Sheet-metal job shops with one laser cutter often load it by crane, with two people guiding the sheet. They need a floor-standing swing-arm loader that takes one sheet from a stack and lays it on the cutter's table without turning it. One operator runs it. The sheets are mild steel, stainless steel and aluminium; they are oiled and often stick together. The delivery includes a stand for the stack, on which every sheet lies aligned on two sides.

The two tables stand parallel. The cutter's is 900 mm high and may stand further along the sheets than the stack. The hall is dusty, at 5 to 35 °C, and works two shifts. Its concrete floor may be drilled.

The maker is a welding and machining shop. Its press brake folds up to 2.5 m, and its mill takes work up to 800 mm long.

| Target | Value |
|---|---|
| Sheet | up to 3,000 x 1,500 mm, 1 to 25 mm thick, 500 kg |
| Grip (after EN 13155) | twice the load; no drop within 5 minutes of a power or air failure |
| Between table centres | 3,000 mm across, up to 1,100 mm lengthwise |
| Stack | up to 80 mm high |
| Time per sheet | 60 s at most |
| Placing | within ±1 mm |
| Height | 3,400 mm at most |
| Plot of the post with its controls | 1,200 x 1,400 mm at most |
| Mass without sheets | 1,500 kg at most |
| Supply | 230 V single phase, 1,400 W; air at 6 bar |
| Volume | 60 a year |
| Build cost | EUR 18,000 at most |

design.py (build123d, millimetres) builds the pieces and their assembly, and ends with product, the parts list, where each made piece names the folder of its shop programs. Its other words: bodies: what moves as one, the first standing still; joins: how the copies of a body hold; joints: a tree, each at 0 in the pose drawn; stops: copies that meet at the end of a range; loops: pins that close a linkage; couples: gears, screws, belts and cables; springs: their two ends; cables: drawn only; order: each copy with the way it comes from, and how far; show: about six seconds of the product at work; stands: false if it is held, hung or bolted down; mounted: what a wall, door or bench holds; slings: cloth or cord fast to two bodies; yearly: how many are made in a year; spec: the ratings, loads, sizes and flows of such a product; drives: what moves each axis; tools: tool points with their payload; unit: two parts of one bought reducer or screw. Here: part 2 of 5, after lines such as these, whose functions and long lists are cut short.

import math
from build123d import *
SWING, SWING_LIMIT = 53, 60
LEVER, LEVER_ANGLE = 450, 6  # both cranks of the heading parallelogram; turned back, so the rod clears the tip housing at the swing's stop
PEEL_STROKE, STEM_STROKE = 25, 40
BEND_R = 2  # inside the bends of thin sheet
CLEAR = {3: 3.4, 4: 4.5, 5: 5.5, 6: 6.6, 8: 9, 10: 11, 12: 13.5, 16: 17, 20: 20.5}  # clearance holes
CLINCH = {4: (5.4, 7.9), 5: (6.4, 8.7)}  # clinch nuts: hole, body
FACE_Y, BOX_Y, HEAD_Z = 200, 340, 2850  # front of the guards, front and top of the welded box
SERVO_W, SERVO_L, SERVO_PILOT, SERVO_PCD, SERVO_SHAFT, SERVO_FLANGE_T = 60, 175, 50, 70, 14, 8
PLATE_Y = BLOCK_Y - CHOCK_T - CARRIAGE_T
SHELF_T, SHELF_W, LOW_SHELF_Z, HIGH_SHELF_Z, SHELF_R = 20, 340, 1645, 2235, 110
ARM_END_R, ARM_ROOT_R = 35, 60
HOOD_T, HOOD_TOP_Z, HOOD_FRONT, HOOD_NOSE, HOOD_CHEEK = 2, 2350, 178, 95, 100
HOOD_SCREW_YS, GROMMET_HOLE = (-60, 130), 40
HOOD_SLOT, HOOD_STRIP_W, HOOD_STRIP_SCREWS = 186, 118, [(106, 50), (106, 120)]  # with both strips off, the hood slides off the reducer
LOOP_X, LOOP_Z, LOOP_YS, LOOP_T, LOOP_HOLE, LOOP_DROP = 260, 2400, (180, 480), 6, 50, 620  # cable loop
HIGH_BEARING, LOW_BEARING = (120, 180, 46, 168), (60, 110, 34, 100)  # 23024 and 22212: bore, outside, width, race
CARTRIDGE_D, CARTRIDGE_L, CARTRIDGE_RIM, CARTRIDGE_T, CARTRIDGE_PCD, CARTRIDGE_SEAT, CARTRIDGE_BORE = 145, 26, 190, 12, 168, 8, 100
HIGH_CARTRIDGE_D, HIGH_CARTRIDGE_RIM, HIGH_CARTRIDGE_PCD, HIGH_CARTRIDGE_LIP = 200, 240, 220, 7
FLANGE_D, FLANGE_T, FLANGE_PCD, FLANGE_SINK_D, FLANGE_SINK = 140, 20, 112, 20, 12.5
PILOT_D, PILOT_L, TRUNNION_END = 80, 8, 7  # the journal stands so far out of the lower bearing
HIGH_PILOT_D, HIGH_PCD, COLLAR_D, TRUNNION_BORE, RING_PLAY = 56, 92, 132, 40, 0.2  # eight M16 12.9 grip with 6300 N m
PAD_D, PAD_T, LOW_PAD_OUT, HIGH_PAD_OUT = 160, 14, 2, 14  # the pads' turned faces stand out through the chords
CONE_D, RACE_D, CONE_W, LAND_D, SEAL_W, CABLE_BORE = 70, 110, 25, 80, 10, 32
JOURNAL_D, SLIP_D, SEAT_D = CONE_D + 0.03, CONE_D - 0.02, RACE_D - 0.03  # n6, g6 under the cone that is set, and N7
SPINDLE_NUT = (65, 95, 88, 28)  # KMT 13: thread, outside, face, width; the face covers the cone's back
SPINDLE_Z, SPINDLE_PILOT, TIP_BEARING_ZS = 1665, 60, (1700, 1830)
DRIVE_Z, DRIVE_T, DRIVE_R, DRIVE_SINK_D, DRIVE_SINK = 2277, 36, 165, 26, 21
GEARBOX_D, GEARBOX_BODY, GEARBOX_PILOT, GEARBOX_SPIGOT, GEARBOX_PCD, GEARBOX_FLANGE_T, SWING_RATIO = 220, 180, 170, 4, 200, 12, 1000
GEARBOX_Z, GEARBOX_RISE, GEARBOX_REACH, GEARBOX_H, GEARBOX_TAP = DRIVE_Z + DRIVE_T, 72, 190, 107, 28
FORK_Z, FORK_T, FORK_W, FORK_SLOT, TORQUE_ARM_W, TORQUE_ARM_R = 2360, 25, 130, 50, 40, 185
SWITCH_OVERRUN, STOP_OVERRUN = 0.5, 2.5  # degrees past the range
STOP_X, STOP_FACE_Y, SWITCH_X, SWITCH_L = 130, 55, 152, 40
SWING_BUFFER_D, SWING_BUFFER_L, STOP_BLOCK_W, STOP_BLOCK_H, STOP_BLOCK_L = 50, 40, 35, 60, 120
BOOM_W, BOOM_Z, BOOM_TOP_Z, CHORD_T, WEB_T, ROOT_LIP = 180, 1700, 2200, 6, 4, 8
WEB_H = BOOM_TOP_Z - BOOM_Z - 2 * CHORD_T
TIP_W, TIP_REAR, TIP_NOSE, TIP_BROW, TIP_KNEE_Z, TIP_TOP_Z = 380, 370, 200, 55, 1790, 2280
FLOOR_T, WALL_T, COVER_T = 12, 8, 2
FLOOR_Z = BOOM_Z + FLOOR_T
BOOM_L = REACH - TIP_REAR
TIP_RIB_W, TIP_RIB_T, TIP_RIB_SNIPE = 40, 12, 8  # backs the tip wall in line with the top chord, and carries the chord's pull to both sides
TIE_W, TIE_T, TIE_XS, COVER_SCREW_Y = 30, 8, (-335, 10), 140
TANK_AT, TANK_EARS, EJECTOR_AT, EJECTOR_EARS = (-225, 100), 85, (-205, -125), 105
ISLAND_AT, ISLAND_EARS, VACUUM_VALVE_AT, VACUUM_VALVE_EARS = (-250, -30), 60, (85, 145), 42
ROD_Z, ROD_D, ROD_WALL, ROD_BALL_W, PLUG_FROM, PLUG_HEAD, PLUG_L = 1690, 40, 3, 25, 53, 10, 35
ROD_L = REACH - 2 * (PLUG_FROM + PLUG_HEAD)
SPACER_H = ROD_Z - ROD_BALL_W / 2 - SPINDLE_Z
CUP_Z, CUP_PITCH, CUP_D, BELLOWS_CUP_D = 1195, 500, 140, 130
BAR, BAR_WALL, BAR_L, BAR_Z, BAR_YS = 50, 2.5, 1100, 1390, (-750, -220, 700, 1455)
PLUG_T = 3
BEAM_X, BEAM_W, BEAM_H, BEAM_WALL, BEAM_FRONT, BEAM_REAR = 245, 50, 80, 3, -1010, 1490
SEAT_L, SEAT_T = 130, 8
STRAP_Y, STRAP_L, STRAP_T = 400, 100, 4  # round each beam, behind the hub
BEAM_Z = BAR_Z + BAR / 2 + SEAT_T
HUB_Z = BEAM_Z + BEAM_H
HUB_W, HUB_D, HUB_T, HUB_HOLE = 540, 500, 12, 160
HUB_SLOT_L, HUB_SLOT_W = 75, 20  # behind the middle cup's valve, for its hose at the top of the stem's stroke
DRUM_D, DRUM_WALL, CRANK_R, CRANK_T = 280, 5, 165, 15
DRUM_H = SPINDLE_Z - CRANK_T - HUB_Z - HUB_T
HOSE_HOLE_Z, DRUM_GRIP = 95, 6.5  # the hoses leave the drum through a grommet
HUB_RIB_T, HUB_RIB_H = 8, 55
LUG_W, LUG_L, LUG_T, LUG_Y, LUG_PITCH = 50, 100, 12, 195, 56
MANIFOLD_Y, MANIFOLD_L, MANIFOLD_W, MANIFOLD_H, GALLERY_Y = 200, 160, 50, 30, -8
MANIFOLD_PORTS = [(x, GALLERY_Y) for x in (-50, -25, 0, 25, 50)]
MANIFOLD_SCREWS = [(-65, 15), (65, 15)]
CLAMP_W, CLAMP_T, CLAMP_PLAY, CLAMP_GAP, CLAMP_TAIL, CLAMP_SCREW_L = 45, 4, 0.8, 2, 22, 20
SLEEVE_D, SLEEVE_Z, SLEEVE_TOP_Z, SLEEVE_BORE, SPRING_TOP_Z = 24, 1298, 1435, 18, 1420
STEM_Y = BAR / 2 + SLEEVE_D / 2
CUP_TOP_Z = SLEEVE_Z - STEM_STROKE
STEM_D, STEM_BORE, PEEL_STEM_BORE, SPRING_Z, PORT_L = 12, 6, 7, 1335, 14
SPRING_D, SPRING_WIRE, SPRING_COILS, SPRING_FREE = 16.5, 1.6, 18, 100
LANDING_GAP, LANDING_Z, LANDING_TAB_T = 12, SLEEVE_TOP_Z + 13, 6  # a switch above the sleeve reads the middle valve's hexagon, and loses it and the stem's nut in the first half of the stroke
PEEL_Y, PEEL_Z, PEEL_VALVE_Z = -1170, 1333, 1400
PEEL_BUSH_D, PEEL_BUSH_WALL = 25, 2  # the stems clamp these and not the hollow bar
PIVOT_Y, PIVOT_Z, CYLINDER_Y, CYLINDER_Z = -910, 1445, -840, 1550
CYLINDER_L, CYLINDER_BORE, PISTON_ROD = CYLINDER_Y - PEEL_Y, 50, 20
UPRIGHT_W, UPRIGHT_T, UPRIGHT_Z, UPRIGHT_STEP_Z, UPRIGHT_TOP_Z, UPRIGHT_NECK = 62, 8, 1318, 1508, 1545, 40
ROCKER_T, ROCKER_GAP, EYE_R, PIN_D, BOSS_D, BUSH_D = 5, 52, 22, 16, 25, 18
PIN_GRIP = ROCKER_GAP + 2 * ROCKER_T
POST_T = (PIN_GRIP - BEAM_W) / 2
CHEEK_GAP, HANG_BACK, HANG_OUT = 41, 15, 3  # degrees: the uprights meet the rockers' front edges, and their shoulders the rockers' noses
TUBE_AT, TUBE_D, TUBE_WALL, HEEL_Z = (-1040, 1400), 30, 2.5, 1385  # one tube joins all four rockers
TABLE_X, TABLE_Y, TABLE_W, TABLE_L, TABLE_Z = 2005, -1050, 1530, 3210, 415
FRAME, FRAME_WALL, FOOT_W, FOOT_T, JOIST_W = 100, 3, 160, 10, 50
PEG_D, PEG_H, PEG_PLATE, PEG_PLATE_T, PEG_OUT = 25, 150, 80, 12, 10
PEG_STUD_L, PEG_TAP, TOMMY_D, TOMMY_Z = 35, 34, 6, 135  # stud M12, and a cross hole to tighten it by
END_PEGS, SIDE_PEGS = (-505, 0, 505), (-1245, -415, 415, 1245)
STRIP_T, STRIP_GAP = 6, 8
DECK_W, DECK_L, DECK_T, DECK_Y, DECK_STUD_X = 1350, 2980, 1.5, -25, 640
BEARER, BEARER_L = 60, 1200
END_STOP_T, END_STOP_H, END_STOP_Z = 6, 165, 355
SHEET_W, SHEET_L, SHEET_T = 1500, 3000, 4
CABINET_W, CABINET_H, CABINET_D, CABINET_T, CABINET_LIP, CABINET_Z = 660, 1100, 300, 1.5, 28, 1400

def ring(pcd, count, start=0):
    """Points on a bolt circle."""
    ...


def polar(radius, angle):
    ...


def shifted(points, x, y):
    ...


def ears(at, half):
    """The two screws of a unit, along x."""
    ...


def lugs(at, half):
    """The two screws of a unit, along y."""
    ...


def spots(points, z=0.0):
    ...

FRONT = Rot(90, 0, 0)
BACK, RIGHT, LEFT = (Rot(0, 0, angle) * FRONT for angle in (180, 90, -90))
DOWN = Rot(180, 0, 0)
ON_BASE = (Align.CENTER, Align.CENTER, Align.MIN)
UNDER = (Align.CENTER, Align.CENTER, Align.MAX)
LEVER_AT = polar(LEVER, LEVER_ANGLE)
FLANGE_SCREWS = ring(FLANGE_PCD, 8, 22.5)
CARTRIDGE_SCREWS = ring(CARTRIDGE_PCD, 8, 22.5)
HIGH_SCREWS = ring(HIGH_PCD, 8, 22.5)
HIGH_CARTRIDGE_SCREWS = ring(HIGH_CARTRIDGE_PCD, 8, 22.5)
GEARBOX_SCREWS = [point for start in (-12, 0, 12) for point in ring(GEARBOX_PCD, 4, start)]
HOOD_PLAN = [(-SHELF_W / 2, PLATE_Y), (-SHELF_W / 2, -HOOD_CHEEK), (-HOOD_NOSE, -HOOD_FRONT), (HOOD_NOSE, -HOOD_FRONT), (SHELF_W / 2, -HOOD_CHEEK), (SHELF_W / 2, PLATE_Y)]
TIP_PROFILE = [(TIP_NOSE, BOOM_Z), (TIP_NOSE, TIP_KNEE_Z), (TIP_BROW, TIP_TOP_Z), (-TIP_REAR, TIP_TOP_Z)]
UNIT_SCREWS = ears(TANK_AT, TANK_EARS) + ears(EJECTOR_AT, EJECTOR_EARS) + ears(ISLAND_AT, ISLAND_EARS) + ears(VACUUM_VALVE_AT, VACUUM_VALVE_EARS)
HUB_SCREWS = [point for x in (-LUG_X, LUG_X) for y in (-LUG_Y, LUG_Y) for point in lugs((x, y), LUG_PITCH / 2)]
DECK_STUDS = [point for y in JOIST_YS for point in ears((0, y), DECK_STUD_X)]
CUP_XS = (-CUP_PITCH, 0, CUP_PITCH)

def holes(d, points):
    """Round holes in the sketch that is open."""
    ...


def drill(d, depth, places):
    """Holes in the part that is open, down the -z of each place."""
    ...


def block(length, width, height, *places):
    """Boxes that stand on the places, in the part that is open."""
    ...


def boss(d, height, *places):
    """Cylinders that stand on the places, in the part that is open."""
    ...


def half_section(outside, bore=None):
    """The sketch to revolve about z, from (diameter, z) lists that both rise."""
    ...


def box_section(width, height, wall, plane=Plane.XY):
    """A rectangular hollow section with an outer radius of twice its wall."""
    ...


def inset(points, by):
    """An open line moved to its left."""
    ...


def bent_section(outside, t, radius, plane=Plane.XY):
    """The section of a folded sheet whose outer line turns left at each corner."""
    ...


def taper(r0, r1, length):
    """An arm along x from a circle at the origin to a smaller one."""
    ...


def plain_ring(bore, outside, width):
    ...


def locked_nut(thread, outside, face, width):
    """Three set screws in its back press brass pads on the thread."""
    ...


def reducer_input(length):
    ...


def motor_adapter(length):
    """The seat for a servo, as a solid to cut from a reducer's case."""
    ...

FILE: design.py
def make_loop_arm():
    inner, outer, front, clear = 90, LOOP_X + 45, LOOP_YS[0] - 45, FACE_Y - 10
    with BuildPart() as part:
        with BuildSketch() as sketch:
            Polygon((inner, PLATE_Y), (inner, front), (outer, front), (outer, LOOP_YS[0] + 45), (LOOP_X - 45, LOOP_YS[0] + 45), (LOOP_X - 45, clear), (SHELF_W / 2, clear), (SHELF_W / 2, PLATE_Y), align=None)
            fillet([v for v in sketch.vertices() if v.Y != PLATE_Y], 10)
            holes(LOOP_HOLE, [(LOOP_X, LOOP_YS[0])])
        extrude(amount=LOOP_T)
    return part.part


def make_loop_fitting():
    with BuildPart() as part:
        revolve(half_section([(56, -36), (56, -8), (64, -8), (64, 0), (LOOP_HOLE, 0), (LOOP_HOLE, 14)], [(43, -36), (43, -10), (38, -8), (38, 14)]))
    return part.part


HOOD_OUTSIDE = inset([(x, min(y, PLATE_Y - 8)) for x, y in HOOD_PLAN], -HOOD_T - 0.2)
HOOD_H = HOOD_TOP_Z - HOOD_T - HIGH_SHELF_Z
HOOD_NUTS = [(side * x, y) for side in (-1, 1) for x, y in HOOD_STRIP_SCREWS]


def make_hood_wall():
    with BuildPart() as part:
        extrude(bent_section(HOOD_OUTSIDE, HOOD_T, BEND_R), HOOD_H, dir=(0, 0, 1))
        drill(CLEAR[5], HOOD_T, [Pos(side * HOOD_OUTSIDE[-1][0], y, SHELF_T / 2) * way for side, way in ((-1, LEFT), (1, RIGHT)) for y in HOOD_SCREW_YS])
    return part.part


def make_hood_top():
    with BuildPart() as part:
        with BuildSketch() as sketch:
            Polygon(*HOOD_OUTSIDE, align=None)
            fillet(sketch.vertices(), 4)
            holes(HOOD_SLOT, [(0, 0)])
            Rectangle(HOOD_SLOT, PLATE_Y, align=(Align.CENTER, Align.MIN), mode=Mode.SUBTRACT)
            holes(CLINCH[5][0], HOOD_NUTS)
        extrude(amount=HOOD_T)
    return part.part


def make_hood_strip():
    """The right one; turned over, it is the left."""
    with BuildPart() as part:
        with BuildSketch() as sketch:
            with Locations((0.5, 0)):
                Rectangle(HOOD_STRIP_W, HOOD_OUTSIDE[0][1], align=Align.MIN)
            holes(HOOD_SLOT, [(0, 0)])
            fillet(sketch.vertices(), 3)
            holes(CLEAR[5], HOOD_STRIP_SCREWS)
        extrude(amount=HOOD_T)
    return part.part


# Swing bearings and drive

def cartridge_outside(spigot, length, rim):
    """From the spigot's end up to the back of the flange."""
    return [(spigot - 2.1, -length), (spigot - 0.1, 1 - length), (spigot - 0.1, 0), (rim - 1, 0), (rim, 0.5), (rim, CARTRIDGE_T - 1), (rim - 2, CARTRIDGE_T)]


LOW_SEAT_D, HIGH_SEAT_D = LOW_BEARING[1] - 0.03, HIGH_BEARING[1] - 0.03  # N7: the load goes round the outer rings
LOW_JOURNAL_D, HIGH_JOURNAL_D = LOW_BEARING[0] - 0.02, HIGH_BEARING[0] - 0.02  # g6: it stands still on the inner rings
LOW_PAD_Z, HIGH_PAD_Z = BOOM_Z - LOW_PAD_OUT, BOOM_TOP_Z + HIGH_PAD_OUT
LOW_BEARING_Z, HIGH_BEARING_Z = LOW_SHELF_Z - CARTRIDGE_SEAT, HIGH_PAD_Z + RING_PLAY
HIGH_SEAT = HIGH_BEARING_Z - HIGH_SHELF_Z - SHELF_T
CARTRIDGE = cartridge_outside(CARTRIDGE_D, CARTRIDGE_L, CARTRIDGE_RIM)
CARTRIDGE_INSIDE = [(LOW_BEARING[1] + 1, -CARTRIDGE_L), (LOW_SEAT_D, 0.5 - CARTRIDGE_L), (LOW_SEAT_D, CARTRIDGE_SEAT), (CARTRIDGE_BORE, CARTRIDGE_SEAT), (CARTRIDGE_BORE, CARTRIDGE_T - 0.5), (CARTRIDGE_BORE + 1, CARTRIDGE_T)]
HIGH_CARTRIDGE = cartridge_outside(HIGH_CARTRIDGE_D, HIGH_CARTRIDGE_LIP - HIGH_SEAT, HIGH_CARTRIDGE_RIM)
HIGH_CARTRIDGE_INSIDE = [(HIGH_BEARING[3], HIGH_SEAT - HIGH_CARTRIDGE_LIP), (HIGH_BEARING[3], HIGH_SEAT), (HIGH_SEAT_D, HIGH_SEAT), (HIGH_SEAT_D, CARTRIDGE_T - 1), (HIGH_BEARING[1] + 2, CARTRIDGE_T)]


def make_lower_cartridge():
    with BuildPart() as part:
        revolve(half_section(CARTRIDGE, CARTRIDGE_INSIDE))
        drill(CLEAR[8], CARTRIDGE_T, spots(CARTRIDGE_SCREWS, CARTRIDGE_T))
    return part.part


def make_upper_cartridge():
    with BuildPart() as part:
        revolve(half_section(HIGH_CARTRIDGE, HIGH_CARTRIDGE_INSIDE))
        drill(CLEAR[8], CARTRIDGE_T, spots(HIGH_CARTRIDGE_SCREWS, CARTRIDGE_T))
    return part.part


def spherical_ring(wall, width, race):
    """A ring between a straight wall and a spherical race."""
    edge = math.sqrt(race ** 2 - width ** 2) / 2
    with BuildPart() as part:
        with BuildSketch(Plane.XZ):
            with BuildLine():
                Polyline((edge, 0), (wall / 2, 0), (wall / 2, width), (edge, width))
                ThreePointArc((edge, width), (race / 2, width / 2), (edge, 0))
            make_face()
        revolve()
    return part.part


def inner_ring(bore, outside, width, race):
    """With its rollers and seals."""
    return spherical_ring(bore, width, race)


def outer_ring(bore, outside, width, race):
    return spherical_ring(outside, width, race + 0.04)


def make_bearing_cone():
    """Inner ring and rollers; its back is on z = 0."""
    with BuildPart() as part:
        revolve(half_section([(88, 0), (88, 3), (102, 6), (92, CONE_W - 1)], [(CONE_D, 0), (CONE_D, CONE_W - 1)]))
    return part.part


def make_bearing_cup():
    with BuildPart() as part:
        revolve(half_section([(RACE_D, 6), (RACE_D, CONE_W)], [(102.04, 6), (92.04, CONE_W - 1), (92.04, CONE_W)]))
    return part.part


def make_shaft_seal():
    with BuildPart() as part:
        revolve(half_section([(RACE_D, 0), (RACE_D, SEAL_W)], [(LAND_D + 4, 0), (LAND_D, 4), (LAND_D, 6), (LAND_D + 6, 6), (LAND_D + 6, 2.5), (RACE_D - 4, 2.5), (RACE_D - 4, SEAL_W)]))
    return part.part


def flanged(pilot, pilot_l):
    """The outside of a flanged shaft, from its pilot up to the back of its flange."""
    return [(pilot - 2.04, -pilot_l), (pilot - 0.04, 1 - pilot_l), (pilot - 0.04, 0), (FLANGE_D - 1, 0), (FLANGE_D, 0.5), (FLANGE_D, FLANGE_T - 1), (FLANGE_D - 2, FLANGE_T)]


def cable_way(outside, d=CABLE_BORE):
    low, high = outside[0][1], outside[-1][1]
    return [(d + 2, low), (d, low + 1), (d, high - 1), (d + 2, high)]


LOWER_L, UPPER_L, COLLAR_AT = LOW_PAD_Z - LOW_BEARING_Z + TRUNNION_END, DRIVE_Z - HIGH_PAD_Z, RING_PLAY + HIGH_BEARING[2]
LOWER_TRUNNION = flanged(PILOT_D, PILOT_L) + [(LOW_BEARING[0] + 2, FLANGE_T), (LOW_JOURNAL_D, FLANGE_T + 1), (LOW_JOURNAL_D, LOWER_L - 1), (LOW_BEARING[0] - 2, LOWER_L)]
UPPER_TRUNNION = [(HIGH_PILOT_D - 2.04, -PILOT_L), (HIGH_PILOT_D - 0.04, 1 - PILOT_L), (HIGH_PILOT_D - 0.04, 0), (HIGH_BEARING[0] - 2, 0), (HIGH_JOURNAL_D, 1), (HIGH_JOURNAL_D, COLLAR_AT), (COLLAR_D, COLLAR_AT),
                  (COLLAR_D, UPPER_L - 0.5), (COLLAR_D - 1, UPPER_L), (HIGH_PILOT_D - 0.04, UPPER_L), (HIGH_PILOT_D - 0.04, UPPER_L + PILOT_L - 1), (HIGH_PILOT_D - 2.04, UPPER_L + PILOT_L)]
SPINDLE_THREAD = (TIP_BEARING_ZS[1] - SPINDLE_Z - 2, TIP_BEARING_ZS[1] - SPINDLE_Z + SPINDLE_NUT[3] + 3)
SPINDLE_LAND = TIP_BEARING_ZS[0] - SPINDLE_Z
SPINDLE = flanged(SPINDLE_PILOT, 6) + [(LAND_D, FLANGE_T), (LAND_D, SPINDLE_LAND - 2), (LAND_D - 2, SPINDLE_LAND), (JOURNAL_D, SPINDLE_LAND), (JOURNAL_D, SPINDLE_LAND + CONE_W), (SLIP_D, SPINDLE_LAND + CONE_W + 1),
                                       (SLIP_D, SPINDLE_THREAD[0] - 4), (CONE_D - 2, SPINDLE_THREAD[0] - 3), (SPINDLE_NUT[0], SPINDLE_THREAD[0] - 3), (SPINDLE_NUT[0], SPINDLE_THREAD[1] - 1.5), (SPINDLE_NUT[0] - 3, SPINDLE_THREAD[1])]


def make_upper_trunnion():
    with BuildPart() as part:
        revolve(half_section(UPPER_TRUNNION, cable_way(UPPER_TRUNNION, TRUNNION_BORE)))
        drill(CLEAR[16], UPPER_L, spots(HIGH_SCREWS, UPPER_L))
    return part.part


def make_lower_trunnion():
    with BuildPart() as part:
        revolve(half_section(LOWER_TRUNNION))
        drill(CLEAR[12], FLANGE_T, spots(FLANGE_SCREWS, FLANGE_T))
        drill(FLANGE_SINK_D, FLANGE_SINK, spots(FLANGE_SCREWS, FLANGE_T))
    return part.part


def make_lock_nut():
    return locked_nut(*SPINDLE_NUT)


def drive_outline():
    """A hub, and a sector on +x whose flanks lie flat on the buffers at the ends of the swing."""
    flank = lambda r: polar(r, 90 - SWING_LIMIT - STOP_OVERRUN + math.degrees(math.asin(STOP_FACE_Y / r)))
    (x0, y0), (x1, y1), hub = flank(GEARBOX_D / 2), flank(DRIVE_R), GEARBOX_D / 2
    with BuildSketch() as sketch:
        with BuildLine():
            ThreePointArc((x1, -y1), (DRIVE_R, 0), (x1, y1))
            ThreePointArc((x0, y0), (-hub, 0), (x0, -y0))
            for side in (-1, 1):
                Line((x0, side * y0), (x1, side * y1))
        make_face()
        fillet(sketch.vertices().group_by(Axis.X)[0], 12)
    return sketch.sketch


def make_drive_plate():
    with BuildPart() as part:
        extrude(drive_outline(), DRIVE_T, dir=(0, 0, 1))
        drill(GEARBOX_PILOT, GEARBOX_SPIGOT, [Pos(0, 0, DRIVE_T)])
        drill(HIGH_PILOT_D, DRIVE_T, [DOWN])
        drill(CLEAR[16], DRIVE_T, spots(HIGH_SCREWS, DRIVE_T))
        drill(DRIVE_SINK_D, DRIVE_SINK, spots(HIGH_SCREWS, DRIVE_T))
        drill(10, GEARBOX_TAP, spots(GEARBOX_SCREWS, DRIVE_T))
    return part.part


GEARBOX_MOTOR = Pos(GEARBOX_REACH, 0, GEARBOX_RISE) * RIGHT
RING_H, CENTRE_GEAR_D = 32, 70
GEARBOX_INPUT_L = GEARBOX_REACH - CENTRE_GEAR_D / 2 - 0.2


def centre_tube(play=0.0):
    """The outside of the tube that turns with the swing reducer's output."""
    return [(50 + play, 0), (50 + play, 55 - play), (CENTRE_GEAR_D + play, 55 - play), (CENTRE_GEAR_D + play, 89 + play), (50 + play, 89 + play), (50 + play, GEARBOX_H)]


def make_swing_reducer_case():
    with BuildPart() as part:
        revolve(half_section([(159.9, 4.1), (159.9, RING_H + 1), (GEARBOX_BODY, RING_H + 1), (GEARBOX_BODY, 76), (110, GEARBOX_H)]))
        block(TORQUE_ARM_W, TORQUE_ARM_R - 30, FORK_T, (0, TORQUE_ARM_R / 2 + 35, FORK_Z - GEARBOX_Z))  # torque arm with hardened pads
        with Locations(GEARBOX_MOTOR):
            Box(SERVO_W + 4, SERVO_W + 4, GEARBOX_REACH - 45, align=UNDER)
            add(motor_adapter(GEARBOX_INPUT_L), mode=Mode.SUBTRACT)
        revolve(half_section(centre_tube(0.06)), mode=Mode.SUBTRACT)
    return part.part


def make_swing_reducer_input():
    return reducer_input(GEARBOX_INPUT_L)


def make_swing_reducer_output():
    with BuildPart() as part:
        revolve(half_section([(GEARBOX_PILOT - 1.04, 0.5 - GEARBOX_SPIGOT), (GEARBOX_PILOT - 0.04, 1 - GEARBOX_SPIGOT), (GEARBOX_PILOT - 0.04, 0), (GEARBOX_D, 0), (GEARBOX_D, GEARBOX_FLANGE_T),
                              (GEARBOX_BODY, GEARBOX_FLANGE_T), (GEARBOX_BODY, RING_H)]))
        drill(160, RING_H - 4, [Pos(0, 0, RING_H)])
        revolve(half_section(centre_tube()))
        drill(TRUNNION_BORE, GEARBOX_H + GEARBOX_SPIGOT, [Pos(0, 0, GEARBOX_H)])
        drill(CLEAR[10], GEARBOX_FLANGE_T, spots(GEARBOX_SCREWS, GEARBOX_FLANGE_T))
    return part.part


def make_swing_buffer():
    with BuildPart() as part:
        revolve(half_section([(10, -16), (10, 0), (SWING_BUFFER_D, 0), (SWING_BUFFER_D, SWING_BUFFER_L - 2), (SWING_BUFFER_D - 4, SWING_BUFFER_L)]))
    return part.part


def make_small_switch():
    with BuildPart() as part:
        with BuildSketch():
            RegularPolygon(8.5, 6, major_radius=False)
        extrude(amount=-4)
        revolve(half_section([(8, -14), (12, -10), (12, SWITCH_L)]))
    return part.part


# Boom and tip housing; x runs along the boom

def make_boom_chord():
    with BuildPart() as part:
        with BuildSketch():
            Rectangle(BOOM_L, BOOM_W, align=(Align.MIN, Align.CENTER))
            Circle(BOOM_W / 2 + ROOT_LIP)
            holes(FLANGE_D + 0.5, [(0, 0)])
        extrude(amount=CHORD_T)
    return part.part


def make_boom_web():
    with BuildPart() as part:
        with BuildSketch():
            Rectangle(BOOM_L, WEB_H, align=Align.MIN)
        extrude(amount=WEB_T)
    return part.part


def make_root_shell():
    with BuildPart() as part:
        with BuildSketch():
            Circle(BOOM_W / 2)
            holes(BOOM_W - 2 * WEB_T, [(0, 0)])
            Rectangle(BOOM_W, 2 * BOOM_W, align=(Align.MIN, Align.CENTER), mode=Mode.SUBTRACT)
        extrude(amount=WEB_H)
    return part.part


def make_bulkhead():
    with BuildPart() as part:
        with BuildSketch() as sketch:
            Rectangle(BOOM_W - 2 * WEB_T, WEB_H)
            chamfer(sketch.vertices(), 12)
            SlotOverall(WEB_H - 90, 100, rotation=90, mode=Mode.SUBTRACT)
        extrude(amount=WEB_T)
    return part.part


def pad_profiles(out, face, pilot):
    """The outside and the bore of a pad whose face is on z = 0."""
    low, shoulder = -out - CHORD_T - PAD_T, -out - CHORD_T
    neck = [(FLANGE_D, LOW_PAD_OUT - out), (face, LOW_PAD_OUT - out)] * (face < FLANGE_D)
    return ([(PAD_D - 1, low), (PAD_D, low + 0.5), (PAD_D, shoulder), (FLANGE_D, shoulder), *neck, (face, -0.5), (face - 1, 0)],
            [(pilot + 2, low), (pilot, low + 1), (pilot, -0.5), (pilot + 1, 0)])


LOWER_PAD, UPPER_PAD = pad_profiles(LOW_PAD_OUT, FLANGE_D, PILOT_D), pad_profiles(HIGH_PAD_OUT, COLLAR_D, HIGH_PILOT_D)


def pad(profiles, d, screws):
    with BuildPart() as part:
        revolve(half_section(*profiles))
        drill(d, -profiles[0][0][1], spots(screws))
    return part.part


def make_lower_pad():
    return pad(LOWER_PAD, 12, FLANGE_SCREWS)


def make_upper_pad():
    return pad(UPPER_PAD, 16, HIGH_SCREWS)


def make_tip_floor():
    with BuildPart() as part:
        with BuildSketch():
            with Locations((-TIP_REAR, 0)):
                Rectangle(TIP_REAR + TIP_NOSE - COVER_T, TIP_W, align=(Align.MIN, Align.CENTER))
            holes(CARTRIDGE_D, [(0, 0)])
            holes(8, CARTRIDGE_SCREWS)
            holes(6, UNIT_SCREWS)
        extrude(amount=FLOOR_T)
        drill(5, 14, [Pos(TIP_NOSE - COVER_T, y, FLOOR_T / 2) * RIGHT for y in (-COVER_SCREW_Y, COVER_SCREW_Y)])
    return part.part


def make_tip_side():
    nose, knee, brow, rear = shifted(inset(TIP_PROFILE, COVER_T), 0, -FLOOR_Z)
    with BuildPart() as part:
        with BuildSketch() as sketch:
            Polygon((-TIP_REAR, 0), (nose[0], 0), knee, brow, rear, align=None)
            fillet([v for v in sketch.vertices() if v.X > 0 and v.Y > 0], 4)
        extrude(amount=WEB_T)
    return part.part


def make_tip_wall():
    with BuildPart() as part:
        with BuildSketch():
            Rectangle(TIP_W - 2 * WEB_T, TIP_TOP_Z - COVER_T - FLOOR_Z, align=(Align.CENTER, Align.MIN))
            with Locations((0, 230)):
                SlotOverall(340, 120, rotation=90, mode=Mode.SUBTRACT)  # into the boom
        extrude(amount=WALL_T)
    return part.part


def make_tip_rib():
    with BuildPart() as part:
        with BuildSketch() as sketch:
            Rectangle(TIP_RIB_W, TIP_W - 2 * WEB_T, align=(Align.MIN, Align.CENTER))
            chamfer(sketch.vertices().group_by(Axis.X)[0], TIP_RIB_SNIPE)
        extrude(amount=TIP_RIB_T)
    return part.part


def make_tip_tie():
    with BuildPart() as part:
        with BuildSketch():
            Rectangle(TIE_W, TIP_W - 2 * WEB_T)
            holes(5, lugs((0, 0), COVER_SCREW_Y))
        extrude(amount=TIE_T)
    return part.part


def make_tip_cover():
    with BuildPart() as part:
        extrude(bent_section(shifted(TIP_PROFILE, 0, -TIP_TOP_Z), COVER_T, BEND_R, Plane.XZ), TIP_W / 2, both=True)
        drill(CLEAR[5], COVER_T, [place for x in TIE_XS for place in spots(lugs((x, 0), COVER_SCREW_Y))])
        drill(CLEAR[5], COVER_T, [Pos(TIP_NOSE, y, BOOM_Z + FLOOR_T / 2 - TIP_TOP_Z) * RIGHT for y in (-COVER_SCREW_Y, COVER_SCREW_Y)])
    return part.part


HOUSING_LOW, HOUSING_HIGH = TIP_BEARING_ZS[0] - SEAL_W - 3 - FLOOR_Z, TIP_BEARING_ZS[1] - FLOOR_Z
SPINDLE_HOUSING = [(CARTRIDGE_D - 2.05, HOUSING_LOW), (CARTRIDGE_D - 0.05, HOUSING_LOW + 1), (CARTRIDGE_D - 0.05, 0), (CARTRIDGE_RIM - 1, 0), (CARTRIDGE_RIM, 0.5), (CARTRIDGE_RIM, CARTRIDGE_T - 1),
                   (CARTRIDGE_RIM - 2, CARTRIDGE_T), (136, CARTRIDGE_T), (130, CARTRIDGE_T + 3), (130, HOUSING_HIGH - 1), (128, HOUSING_HIGH)]
SPINDLE_HOUSING_BORE = [(RACE_D + 1, HOUSING_LOW), (SEAT_D, HOUSING_LOW + 0.5), (SEAT_D, TIP_BEARING_ZS[0] + CONE_W - FLOOR_Z), (CARTRIDGE_BORE, TIP_BEARING_ZS[0] + CONE_W - FLOOR_Z),
                        (CARTRIDGE_BORE, HOUSING_HIGH - CONE_W), (SEAT_D, HOUSING_HIGH - CONE_W), (SEAT_D, HOUSING_HIGH - 0.5), (RACE_D + 1, HOUSING_HIGH)]


def make_spindle_housing():
    with BuildPart() as part:
        revolve(half_section(SPINDLE_HOUSING, SPINDLE_HOUSING_BORE))
        drill(CLEAR[8], CARTRIDGE_T, spots(CARTRIDGE_SCREWS, CARTRIDGE_T))
    return part.part


def make_spindle():
    with BuildPart() as part:
        revolve(half_section(SPINDLE, cable_way(SPINDLE)))
        drill(12, FLANGE_T, spots(FLANGE_SCREWS, FLANGE_T))
    return part.part


def foot(half, width):
    """The sketch of a unit's foot with its two screw holes."""
    with BuildSketch() as sketch:
        RectangleRounded(2 * half + 18, width, 4)
        holes(CLEAR[6], ears((0, 0), half))
    return sketch.sketch


def make_reservoir():
    with BuildPart() as part:
        extrude(foot(TANK_EARS, 70), 6)
        revolve(half_section([(60, 6), (120, 20), (140, 45), (140, 365), (120, 390), (80, 400)]))
        revolve(half_section([(58, 9), (118, 22), (136, 46), (136, 364), (118, 388), (79, 397)]), mode=Mode.SUBTRACT)
        boss(22, 22, *spots(ears((0, 0), 22), 400))
        drill(12, 26, spots(ears((0, 0), 22), 422))
    return part.part


def make_ejector():
    with BuildPart() as part:
        extrude(foot(EJECTOR_EARS, 70), 6)
        block(180, 70, 45, (0, 0, 6))
        boss(50, 150, (-60, 0, 51))  # silencer
        boss(24, 18, (-10, 0, 51))  # vacuum inlet with filter and check valve
        block(22, 36, 60, (30, 0, 51))  # vacuum switch
        boss(20, 50, (68, 0, 51))  # air inlet
        with Locations(*[(x, y, 22) for x in (-66, -22, 22, 66) for y in (-35, 35)]):
            Box(34, 8, 22, mode=Mode.SUBTRACT)
    return part.part


ISLAND_OUTLETS = [(-25, -22), (0, -25), (0, -9), (0, 9), (0, 25)]  # ejector, then both ends of each cylinder


def make_valve_island():
    with BuildPart() as part:
        extrude(foot(ISLAND_EARS, 60), 6)
        block(100, 60, 24, (0, 0, 6))
        block(20, 70, 40, (-25, 0, 30), (0, 0, 30))
        block(24, 60, 40, (30, 0, 30))  # sockets
        boss(12, 14, *spots(ISLAND_OUTLETS, 70))
        boss(14, 54, (-43, 0, 30))  # air inlet
    return part.part


def make_vacuum_valve():
    with BuildPart() as part:
        extrude(foot(VACUUM_VALVE_EARS, 44), 6)
        block(64, 44, 44, (0, 0, 6))
        boss(22, 20, *spots(ears((0, 0), 19), 50))
        boss(32, 40, Pos(0, -22, 28) * FRONT)  # solenoid
    return part.part


# Tie rod

def make_tie_rod():
    with BuildPart() as part:
        with BuildSketch():
            Circle(ROD_D / 2)
            holes(ROD_D - 2 * ROD_WALL, [(0, 0)])
        extrude(amount=ROD_L)
    return part.part


ROD_PLUG = [(ROD_D - 1, 0), (ROD_D, 0.5), (ROD_D, PLUG_HEAD), (ROD_D - 2 * ROD_WALL - 0.3, PLUG_HEAD), (ROD_D - 2 * ROD_WALL - 0.3, PLUG_L - 1), (ROD_D - 2 * ROD_WALL - 2.3, PLUG_L)]
ROD_PLUG_BORE = [(20, 0), (20, PLUG_L)]


def make_rod_plug():
    with BuildPart() as part:
        revolve(half_section(ROD_PLUG, ROD_PLUG_BORE))
    return part.part


def make_rod_end():
    with BuildPart() as part:
        Cylinder(25, 18)
        boss(20, 56, Pos(22, 0, 0) * RIGHT)
        Sphere(17.53, mode=Mode.SUBTRACT)
    return part.part


def make_rod_end_ball():
    with BuildPart() as part:
        Sphere(17.5)
        Box(40, 40, ROD_BALL_W, mode=Mode.INTERSECT)
        Cylinder(10.02, ROD_BALL_W, mode=Mode.SUBTRACT)
    return part.part


ROD_SPACER = [(27, 0), (28, 0.5), (28, SPACER_H - 2), (24, SPACER_H)]
ROD_SPACER_BORE = [(CLEAR[20], 0), (CLEAR[20], SPACER_H)]


def make_rod_spacer():
    with BuildPart() as part:
        revolve(half_section(ROD_SPACER, ROD_SPACER_BORE))
    return part.part


# Hub

def make_hub_plate():
    with BuildPart() as part:
        with BuildSketch():
            RectangleRounded(HUB_W, HUB_D, 15)
            holes(HUB_HOLE, [(0, 0)])
            with Locations((-15, BAR_YS[1] + STEM_Y - 3)):
                RectangleRounded(110, 66, 15, mode=Mode.SUBTRACT)  # the middle cup's valve rises into it
            with Locations((0, BAR_YS[1] + STEM_Y + HUB_SLOT_L / 2)):
                SlotOverall(HUB_SLOT_L, HUB_SLOT_W, rotation=90, mode=Mode.SUBTRACT)
            holes(CLEAR[12], HUB_SCREWS)
            holes(6, shifted(MANIFOLD_SCREWS, 0, MANIFOLD_Y))
        extrude(amount=HUB_T)
    return part.part


def make_hub_drum():
    with BuildPart() as part:
        with BuildSketch():
            Circle(DRUM_D / 2)
            holes(DRUM_D - 2 * DRUM_WALL, [(0, 0)])
        extrude(amount=DRUM_H)
        drill(GROMMET_HOLE, 4 * DRUM_WALL, [Pos(-DRUM_D / 2, 0, HOSE_HOLE_Z) * LEFT])
    return part.part


def make_drum_grommet():
    lip, bore = GROMMET_HOLE + 6, GROMMET_HOLE - 6
    with BuildPart() as part:
        revolve(half_section([(lip, -2), (lip, 0), (GROMMET_HOLE, 0), (GROMMET_HOLE, DRUM_GRIP), (lip, DRUM_GRIP), (lip, DRUM_GRIP + 2)], [(bore, -2), (bore, DRUM_GRIP + 2)]))
    return part.part


def make_hub_crank():
    with BuildPart() as part:
        with BuildSketch():
            Circle(CRANK_R)
            add(taper(ARM_ROOT_R, ARM_END_R, LEVER), rotation=LEVER_ANGLE)
            holes(SPINDLE_PILOT, [(0, 0)])
            holes(CLEAR[12], FLANGE_SCREWS)
            holes(CLEAR[6], ring(220, 4, 45))  # tooling holes
            holes(CLEAR[20], [LEVER_AT])
        extrude(amount=CRANK_T)
    return part.part


def make_hub_rib():
    end = HUB_W / 2 - 10
    with BuildPart() as part:
        with BuildSketch():
            Polygon((-end, 0), (end, 0), (end, 15), (end - 70, HUB_RIB_H), (70 - end, HUB_RIB_H), (-end, 15), align=None)
            holes(32, ears((0, 26), 128))
        extrude(amount=HUB_RIB_T)
    return part.part


def make_crank_web():
    start, end = DRUM_D / 2, LEVER - 40
    with BuildPart() as part:
        with BuildSketch():
            Polygon((start, 0), (HUB_W / 2 - 10, 0), (HUB_W / 2 - 10, 45), (end, DRUM_H - 55), (end, DRUM_H), (start, DRUM_H), align=None)
        extrude(amount=HUB_RIB_T)
    return part.part


GALLERY_D, GALLERY_L = 14.5, 142


def make_manifold():
    inlet = Pos(-MANIFOLD_L / 2, GALLERY_Y, MANIFOLD_H / 2) * LEFT
    with BuildPart() as part:
        Box(MANIFOLD_L, MANIFOLD_W, MANIFOLD_H, align=ON_BASE)
        drill(GALLERY_D, GALLERY_L, [inlet])
        drill(16, 14, [inlet])  # port M16 x 1.5
        drill(12, MANIFOLD_H / 2, spots(MANIFOLD_PORTS, MANIFOLD_H))  # ports M12 x 1.5
        drill(CLEAR[6], MANIFOLD_H, spots(MANIFOLD_SCREWS, MANIFOLD_H))
    return part.part


def push_in(thread, hose):
    with BuildPart() as part:
        with BuildSketch():
            RegularPolygon(thread / 2 + 2.5, 6, major_radius=False)
        extrude(amount=8)
        revolve(half_section([(thread, -8), (thread, 8), (hose + 6, 8), (hose + 6, 20)]))
        drill(hose - 2, 28, [Pos(0, 0, 20)])
        drill(hose + 0.2, 10, [Pos(0, 0, 20)])
    return part.part


def make_outlet_fitting():
    return push_in(12, 10)


def make_inlet_fitting():
    return push_in(16, 14)


# Cup frame

def make_beam():
    with BuildPart() as part:
        extrude(box_section(BEAM_W, BEAM_H, BEAM_WALL, Plane.XZ), BEAM_REAR - BEAM_FRONT, dir=(0, 1, 0))
        drill(BOSS_D, BEAM_W, [Pos(BEAM_W / 2, PIVOT_Y - BEAM_FRONT, PIVOT_Z - BEAM_Z - BEAM_H / 2) * RIGHT])
    return part.part


def make_beam_strap():
    """Its floor is on z = 0."""
    half = BEAM_W / 2 + STRAP_T
    with BuildPart() as part:
        extrude(bent_section([(-half, BEAM_H), (-half, -STRAP_T), (half, -STRAP_T), (half, BEAM_H)], STRAP_T, STRAP_T, Plane.XZ), STRAP_L / 2, both=True)
    return part.part


def make_crossbar():
    with BuildPart() as part:
        extrude(box_section(BAR, BAR, BAR_WALL, Plane.YZ), BAR_L / 2 - PLUG_T, both=True)
    return part.part


def make_bar_seat():
    with BuildPart() as part:
        with BuildSketch():
            RectangleRounded(SEAT_L, BAR, 4)
        extrude(amount=SEAT_T)
    return part.part


def make_hub_lug():
    with BuildPart() as part:
        with BuildSketch() as sketch:
            Rectangle(LUG_W, LUG_L)
            fillet(sketch.vertices().group_by(Axis.X)[0], 10)
            holes(12, lugs((0, 0), LUG_PITCH / 2))
        extrude(amount=LUG_T)
    return part.part


def tube_plug(width, height, wall):
    with BuildPart() as part:
        with BuildSketch():
            RectangleRounded(width, height, 2 * wall)
        extrude(amount=PLUG_T)
        extrude(box_section(width - 2 * wall, height - 2 * wall, wall / 2), -15)
    return part.part


def make_bar_plug():
    return tube_plug(BAR, BAR, BAR_WALL)


def make_beam_plug():
    return tube_plug(BEAM_W, BEAM_H, BEAM_WALL)


CLAMP_HALF = (BAR + CLAMP_PLAY) / 2 + CLAMP_T
CLAMP_FRONT = -STEM_Y - BAR / 2 - CLAMP_GAP - CLAMP_T
CLAMP_SECTION = [(CLAMP_TAIL, CLAMP_HALF), (CLAMP_FRONT, CLAMP_HALF), (CLAMP_FRONT, -CLAMP_HALF), (CLAMP_TAIL, -CLAMP_HALF)]


def make_cup_bracket():
    with BuildPart() as part:
        extrude(bent_section(CLAMP_SECTION, CLAMP_T, CLAMP_T, Plane.YZ), CLAMP_W / 2, both=True)
        drill(SLEEVE_D + 0.5, 2 * CLAMP_HALF, [Pos(0, 0, CLAMP_HALF)])
        drill(CLEAR[8], CLAMP_T, [Pos(0, CLAMP_FRONT, 0) * FRONT])
    return part.part


SLEEVE_L, SLEEVE_COLLAR = SLEEVE_TOP_Z - SLEEVE_Z, BAR_Z - BAR / 2 - CLAMP_PLAY - CLAMP_T - SLEEVE_Z
SLEEVE_THREAD, SLEEVE_GUIDE = (SLEEVE_L - 22, SLEEVE_L), SPRING_Z + STEM_STROKE + 5 - SLEEVE_Z
SLEEVE = [(SLEEVE_D - 1, 0), (SLEEVE_D, 0.5), (SLEEVE_D, SLEEVE_COLLAR - 12), (32, SLEEVE_COLLAR - 8), (32, SLEEVE_COLLAR), (SLEEVE_D, SLEEVE_COLLAR), (SLEEVE_D, SLEEVE_L - 1), (SLEEVE_D - 2, SLEEVE_L)]
SLEEVE_INSIDE = [(SLEEVE_BORE + 1, 0), (SLEEVE_BORE, 0.5), (SLEEVE_BORE, SLEEVE_GUIDE), (SLEEVE_BORE - 0.5, SLEEVE_GUIDE), (SLEEVE_BORE - 0.5, SPRING_TOP_Z - SLEEVE_Z),
                 (STEM_D + 0.2, SPRING_TOP_Z - SLEEVE_Z), (STEM_D + 0.2, SLEEVE_L)]


def make_stem_sleeve():
    with BuildPart() as part:
        revolve(half_section(SLEEVE, SLEEVE_INSIDE))
    return part.part


CUP_PORT = [(14, -PORT_L), (16, 1 - PORT_L), (16, -3), (13.7, -3), (13.7, 0)]  # M16 x 1.5 with its relief
STEM_L = SLEEVE_TOP_Z + 17 - CUP_TOP_Z
STEM_THREAD = (STEM_L - 21, STEM_L)
STEM = CUP_PORT + [(SLEEVE_BORE - 0.1, 0), (SLEEVE_BORE - 0.1, SPRING_Z - CUP_TOP_Z - 0.4), (SLEEVE_BORE - 0.9, SPRING_Z - CUP_TOP_Z), (STEM_D, SPRING_Z - CUP_TOP_Z), (STEM_D, STEM_L - 1), (STEM_D - 2, STEM_L)]


def air_way(outside, d):
    return [(d, outside[0][1]), (d, outside[-1][1])]


def make_cup_stem():
    with BuildPart() as part:
        revolve(half_section(STEM, air_way(STEM, STEM_BORE)))
    return part.part


def make_stem_spring():
    return plain_ring(SPRING_D - 2 * SPRING_WIRE, SPRING_D, SPRING_TOP_Z - SPRING_Z)

def make_suction_cup():
    top = CUP_TOP_Z - CUP_Z
    with BuildPart() as part:
        with BuildSketch(Plane.XZ):
            with BuildLine():
                Polyline((CUP_D / 2, 0), (CUP_D / 2, 2), (53, 22), (52, 32), (47, 36), (45, 40))
                ThreePointArc((45, 40), (34, 49), (18, 53))
                Polyline((18, 53), (12, 54), (12, top), (8, top), (8, top - 16), (4, top - 16), (4, 18), (47, 16), (CUP_D / 2 - 4, 0), (CUP_D / 2, 0))
            make_face()
        revolve()
    return part.part


def make_cup_valve():
    with BuildPart() as part:
        with BuildSketch():
            RegularPolygon(9.5, 6, major_radius=False)
        extrude(amount=14)
        revolve(half_section([(18, 14), (18, 40), (12, 44), (12, 48)]))
        boss(15, 32, Pos(0, 0, 26) * LEFT)  # push-in ports
        boss(15, 26, Pos(0, 0, 26) * BACK)
        with BuildSketch(Plane.XZ):
            Polygon((-12, 44), (-6, 44), (8, 48), (10, 58), (4, 58), align=None)  # shut-off lever
        extrude(amount=3, both=True)
        drill(12, 14, [DOWN])
        drill(STEM_BORE, 30, [DOWN])
        drill(10.2, 32, [Pos(-32, 0, 26) * LEFT])
        drill(10.2, 26, [Pos(0, 26, 26) * BACK])
    return part.part


def make_landing_tab():
    """About the switch; its front edge lies on the crossbar's back."""
    with BuildPart() as part:
        with BuildSketch() as sketch:
            with Locations((-SLEEVE_D / 2, 14)):
                Rectangle(SLEEVE_D + 4, LANDING_Z + 29 - BAR_Z, align=(Align.MIN, Align.MAX))
            fillet(sketch.vertices().group_by(Axis.X)[-1], 4)
            holes(12, [(0, 0)])
        extrude(amount=LANDING_TAB_T)
    return part.part


def make_port_plug():
    with BuildPart() as part:
        revolve(half_section([(10.2, -14), (10.2, 0), (14, 0), (14, 3)]))
    return part.part


# Peel bar

def make_peel_bar():
    with BuildPart() as part:
        add(make_crossbar())
        drill(PEEL_BUSH_D, BAR, [Pos(x, 0, BAR / 2) for x in CUP_XS])
    return part.part


def make_peel_bush():
    return plain_ring(PEEL_BUSH_D - 2 * PEEL_BUSH_WALL, PEEL_BUSH_D, BAR)


def make_upright():
    step, top, w, neck = UPRIGHT_STEP_Z - UPRIGHT_Z, UPRIGHT_TOP_Z - UPRIGHT_Z, UPRIGHT_W / 2, UPRIGHT_NECK / 2
    with BuildPart() as part:
        with BuildSketch() as sketch:
            Polygon((-w, 0), (w, 0), (w, step), (neck, step), (neck, top), (-neck, top), (-neck, step), (-w, step), align=None)
            fillet(sketch.vertices(), 2)
            holes(12, [(0, step - 4)])
            holes(8, [(0, step - 24)])
        extrude(amount=UPRIGHT_T)
    return part.part


def make_hanger_cheek():
    """About its eye; x runs toward the rear."""
    drop, step = CYLINDER_Z - PEEL_Z - BAR / 2, CYLINDER_Z - UPRIGHT_STEP_Z
    with BuildPart() as part:
        with BuildSketch():
            Circle(EYE_R)
            Polygon((-BAR / 2, -drop), (BAR / 2, -drop), (EYE_R, 0), (-EYE_R, 0), (-BAR / 2, -step), align=None)
            holes(PIN_D, [(0, 0)])
        extrude(amount=ROCKER_T)
    return part.part


def make_rocker():
    """About its pivot; x runs toward the rear."""
    eye, tube = (PEEL_Y - PIVOT_Y, CYLINDER_Z - PIVOT_Z), (TUBE_AT[0] - PIVOT_Y, TUBE_AT[1] - PIVOT_Z)
    shoulder, lug = polar(EYE_R, math.degrees(math.atan2(eye[0], -eye[1])) + 180), TUBE_D / 2 + 10
    nose = Vector(-BAR / 2 - UPRIGHT_T, UPRIGHT_STEP_Z - CYLINDER_Z).rotate(Axis.Z, -HANG_OUT)
    edge = lambda z: ((-BAR / 2 - z * math.sin(math.radians(HANG_BACK))) / math.cos(math.radians(HANG_BACK)), z)
    front = shifted([(-EYE_R, 0), (nose.X - 2, nose.Y + 12), (nose.X - 2, nose.Y), edge(nose.Y), edge(HEEL_Z - CYLINDER_Z)], *eye)
    with BuildPart() as part:
        with BuildSketch():
            Polygon(*front, (tube[0], tube[1] - lug), polar(EYE_R, -72), shoulder, (eye[0] + shoulder[0], eye[1] + shoulder[1]), align=None)
            with Locations((0, 0), eye):
                Circle(EYE_R)
            holes(PIN_D, [(0, 0), eye])
            holes(TUBE_D + 0.4, [tube])
            holes(56, [(eye[0] + 75, 0)])
        extrude(amount=ROCKER_T)
    return part.part


TUBE_L = 2 * BEAM_X + PIN_GRIP + 10


def make_rocker_tube():
    return plain_ring(TUBE_D - 2 * TUBE_WALL, TUBE_D, TUBE_L)


def make_round_plug():
    bore = TUBE_D - 2 * TUBE_WALL
    ribs = [corner for z in (-12, -8, -4) for corner in ((bore - 2, z), (bore + 0.5, z + 1), (bore - 2, z + 1))]
    with BuildPart() as part:
        revolve(half_section(ribs + [(bore - 2, 0), (TUBE_D, 0), (TUBE_D, PLUG_T - 1), (TUBE_D - 2, PLUG_T)], [(bore - 5, -12), (bore - 5, 0), (0, 0), (0, PLUG_T)]))
    return part.part


def make_cylinder_post():
    drop = CYLINDER_Z - HUB_Z + 40
    with BuildPart() as part:
        with BuildSketch():
            Circle(EYE_R)
            Polygon((-EYE_R, 0), (-EYE_R, -drop), (EYE_R + 30, -drop), polar(EYE_R, 25), align=None)
            holes(PIN_D, [(0, 0)])
        extrude(amount=POST_T)
    return part.part


BOSS_L = ROCKER_GAP - 1
PIVOT_BOSS = [(BOSS_D - 1.1, 0), (BOSS_D - 0.1, 0.5), (BOSS_D - 0.1, BOSS_L - 0.5), (BOSS_D - 1.1, BOSS_L)]
PIVOT_BOSS_BORE = [(BUSH_D, 0), (BUSH_D, BOSS_L)]


def make_pivot_boss():
    with BuildPart() as part:
        revolve(half_section(PIVOT_BOSS, PIVOT_BOSS_BORE))
    return part.part


def make_pivot_bush():
    return plain_ring(PIN_D, BUSH_D, 50)


PIN_SHIM_T = 1  # chosen at assembly, for the rockers' welding tolerance
CLIP_AT, CLIP_D, CLIP_W = PIN_GRIP + PIN_SHIM_T + 0.2, 12, 1.35  # groove for DIN 6799
PEEL_PIN = [(21, -4), (22, -3.5), (22, 0), (PIN_D - 0.05, 0), (PIN_D - 0.05, CLIP_AT), (CLIP_D, CLIP_AT), (CLIP_D, CLIP_AT + CLIP_W), (PIN_D - 0.05, CLIP_AT + CLIP_W), (PIN_D - 0.05, CLIP_AT + 4), (PIN_D - 2.05, CLIP_AT + 5)]


def make_peel_pin():
    with BuildPart() as part:
        revolve(half_section(PEEL_PIN))
    return part.part


def make_pin_clip():
    with BuildPart() as part:
        with BuildSketch():
            Circle(11.5)
            holes(12, [(0, 0)])
            Rectangle(12, 10.3, align=(Align.MIN, Align.CENTER), mode=Mode.SUBTRACT)
        extrude(amount=1.3)
    return part.part


PISTON_AT, PISTON_T = 150, 30  # the piston's front face with the rod out


def make_cylinder_barrel():
    """Along z from its rear eye, whose pin lies along x."""
    with BuildPart() as part:
        revolve(half_section([(24, 10), (24, 35), (50, 35), (56, 38), (56, 195), (50, 198), (32, 198), (32, 215)]))
        Cylinder(14, BEAM_W - 1, rotation=(0, 90, 0))
        boss(14, 14, Pos(0, 26, 55) * BACK, Pos(0, 26, 180) * BACK)  # ports with throttles
        revolve(half_section([(CYLINDER_BORE, PISTON_AT - PISTON_T - PEEL_STROKE), (CYLINDER_BORE, PISTON_AT), (PISTON_ROD + 0.06, PISTON_AT), (PISTON_ROD + 0.06, 215)]), mode=Mode.SUBTRACT)
        Cylinder(PIN_D / 2, BEAM_W, rotation=(0, 90, 0), mode=Mode.SUBTRACT)
    return part.part


def make_cylinder_rod():
    with BuildPart() as part:
        revolve(half_section([(CYLINDER_BORE - 0.06, PISTON_AT - PISTON_T), (CYLINDER_BORE - 0.06, PISTON_AT), (PISTON_ROD, PISTON_AT), (PISTON_ROD, CYLINDER_L - 60), (24, CYLINDER_L - 60), (24, CYLINDER_L - 10)]))
        with Locations((0, 0, CYLINDER_L)):
            Cylinder(21, 20, rotation=(0, 90, 0))
            Cylinder(12, CHEEK_GAP - 3, rotation=(0, 90, 0))
            Cylinder(PIN_D / 2, CHEEK_GAP, rotation=(0, 90, 0), mode=Mode.SUBTRACT)
    return part.part


PEEL_CUP_TOP_Z = PEEL_Z - BAR / 2 - 10
PEEL_STEM_L = PEEL_VALVE_Z - PEEL_CUP_TOP_Z
PEEL_STEM_THREAD, STEM_RELIEF = (BAR + 4, BAR + 23), 9.7
PEEL_STEM = CUP_PORT + [(29, 0), (30, 0.5), (30, 10), (20, 10), (20, PEEL_STEM_THREAD[1] - 1.2), (17.6, PEEL_STEM_THREAD[1]), (17.6, PEEL_STEM_L),
                        (STEM_RELIEF, PEEL_STEM_L), (STEM_RELIEF, PEEL_STEM_L + 3), (STEM_D, PEEL_STEM_L + 3), (STEM_D, PEEL_STEM_L + 11), (STEM_D - 2, PEEL_STEM_L + 12)]


def make_peel_stem():
    with BuildPart() as part:
        revolve(half_section(PEEL_STEM, air_way(PEEL_STEM, PEEL_STEM_BORE)))
    return part.part


def make_bellows_cup():
    top, r = PEEL_CUP_TOP_Z - CUP_Z, BELLOWS_CUP_D / 2
    with BuildPart() as part:
        with BuildSketch(Plane.XZ):
            with BuildLine():
                Polyline((r, 0), (r, 2), (50, 18), (r, 30), (r, 34), (52, 50), (52, 57), (45, 60))
                ThreePointArc((45, 60), (34, 72), (18, 78))
                Polyline((18, 78), (12, 79), (12, top), (8, top), (8, top - 16), (4, top - 16), (4, 48), (46, 48), (r - 6, 32), (43, 18), (r - 4, 0), (r, 0))
            make_face()
        revolve()
    return part.part


# Stock table

def mitred_rail(length, pegs):
    """Along x, with its outer side on -y."""
    end, w = length / 2, FRAME / 2
    with BuildPart() as part:
        extrude(box_section(FRAME, FRAME, FRAME_WALL, Plane.YZ), end, both=True)
        with BuildSketch():
            Polygon((-end - 1, -w - 1), (end + 1, -w - 1), (end - FRAME - 1, w + 1), (FRAME + 1 - end, w + 1), align=None)
        extrude(amount=FRAME, both=True, mode=Mode.INTERSECT)
        drill(CLEAR[12], FRAME_WALL, [Pos(x, -PEG_OUT, w) for x in pegs])
    return part.part


def make_end_rail():
    return mitred_rail(TABLE_W, END_PEGS)


def make_side_rail():
    return mitred_rail(TABLE_L, SIDE_PEGS)


def make_joist():
    with BuildPart() as part:
        extrude(box_section(JOIST_W, FRAME, FRAME_WALL, Plane.YZ), TABLE_W / 2 - FRAME, both=True)
    return part.part


def make_table_leg():
    with BuildPart() as part:
        extrude(box_section(FRAME, FRAME, FRAME_WALL), TABLE_Z - FRAME - FOOT_T)
    return part.part


def make_table_foot():
    with BuildPart() as part:
        with BuildSketch():
            RectangleRounded(FOOT_W + 20, FOOT_W - 30, 8)
            holes(14, ears((0, 0), FOOT_W / 2 - 10))  # for M12 anchors
            holes(20, [(0, 0)])
        extrude(amount=FOOT_T)
    return part.part


OUTER_STRIP_L = TABLE_W / 2 - END_PEGS[-1] - PEG_PLATE / 2 - STRIP_GAP
INNER_STRIP_L = END_PEGS[-1] - PEG_PLATE - 2 * STRIP_GAP


def edge_strip(length):
    with BuildPart() as part:
        with BuildSketch():
            RectangleRounded(length, PEG_PLATE, 2)
        extrude(amount=STRIP_T)
    return part.part


def make_outer_strip():
    return edge_strip(OUTER_STRIP_L)


def make_inner_strip():
    return edge_strip(INNER_STRIP_L)


def make_pin_plate():
    with BuildPart() as part:
        with BuildSketch():
            RectangleRounded(PEG_PLATE, PEG_PLATE, 3)
            holes(12, [(0, 0)])
        extrude(amount=PEG_PLATE_T)
    return part.part


LOCATING_PIN = [(PEG_D - 1, 0), (PEG_D, 0.5), (PEG_D, PEG_H - 1.5), (PEG_D - 3, PEG_H)]


def make_locating_pin():
    with BuildPart() as part:
        revolve(half_section(LOCATING_PIN))
        drill(12, PEG_TAP, [DOWN])
        drill(TOMMY_D, PEG_D, [Pos(PEG_D / 2, 0, TOMMY_Z) * RIGHT])
    return part.part


def make_deck():
    with BuildPart() as part:
        with BuildSketch():
            Rectangle(DECK_W, DECK_L)
            holes(CLEAR[10], shifted(DECK_STUDS, 0, -DECK_Y))
        extrude(amount=DECK_T)
    return part.part


def make_bearer():
    with BuildPart() as part:
        extrude(box_section(BEARER, BEARER, BAR_WALL, Plane.YZ), BEARER_L / 2 - PLUG_T, both=True)
    return part.part


def make_bearer_plug():
    return tube_plug(BEARER, BEARER, BAR_WALL)


def make_end_stop():
    with BuildPart() as part:
        with BuildSketch():
            RectangleRounded(70, END_STOP_H, 2, align=(Align.CENTER, Align.MIN))
            with Locations((0, END_STOP_H)):
                Rectangle(26, 20, mode=Mode.SUBTRACT)
        extrude(amount=END_STOP_T)
    return part.part


def make_steel_sheet():
    with BuildPart() as part:
        Box(SHEET_W, SHEET_L, SHEET_T, align=Align.MIN)
    return part.part


# Control cabinet; z points from its back to its door, y up

CABINET_HALF = [(CABINET_W / 2, 0), (CABINET_W / 2, CABINET_D), (CABINET_W / 2 - CABINET_LIP, CABINET_D)]
CABINET_SECTION = [(-x, z) for x, z in CABINET_HALF[::-1]] + CABINET_HALF
CABINET_SIDE, BUTTON_HOLE = Pos(CABINET_W / 2, 0, CABINET_D / 2) * Rot(0, 90, 0), 22.4
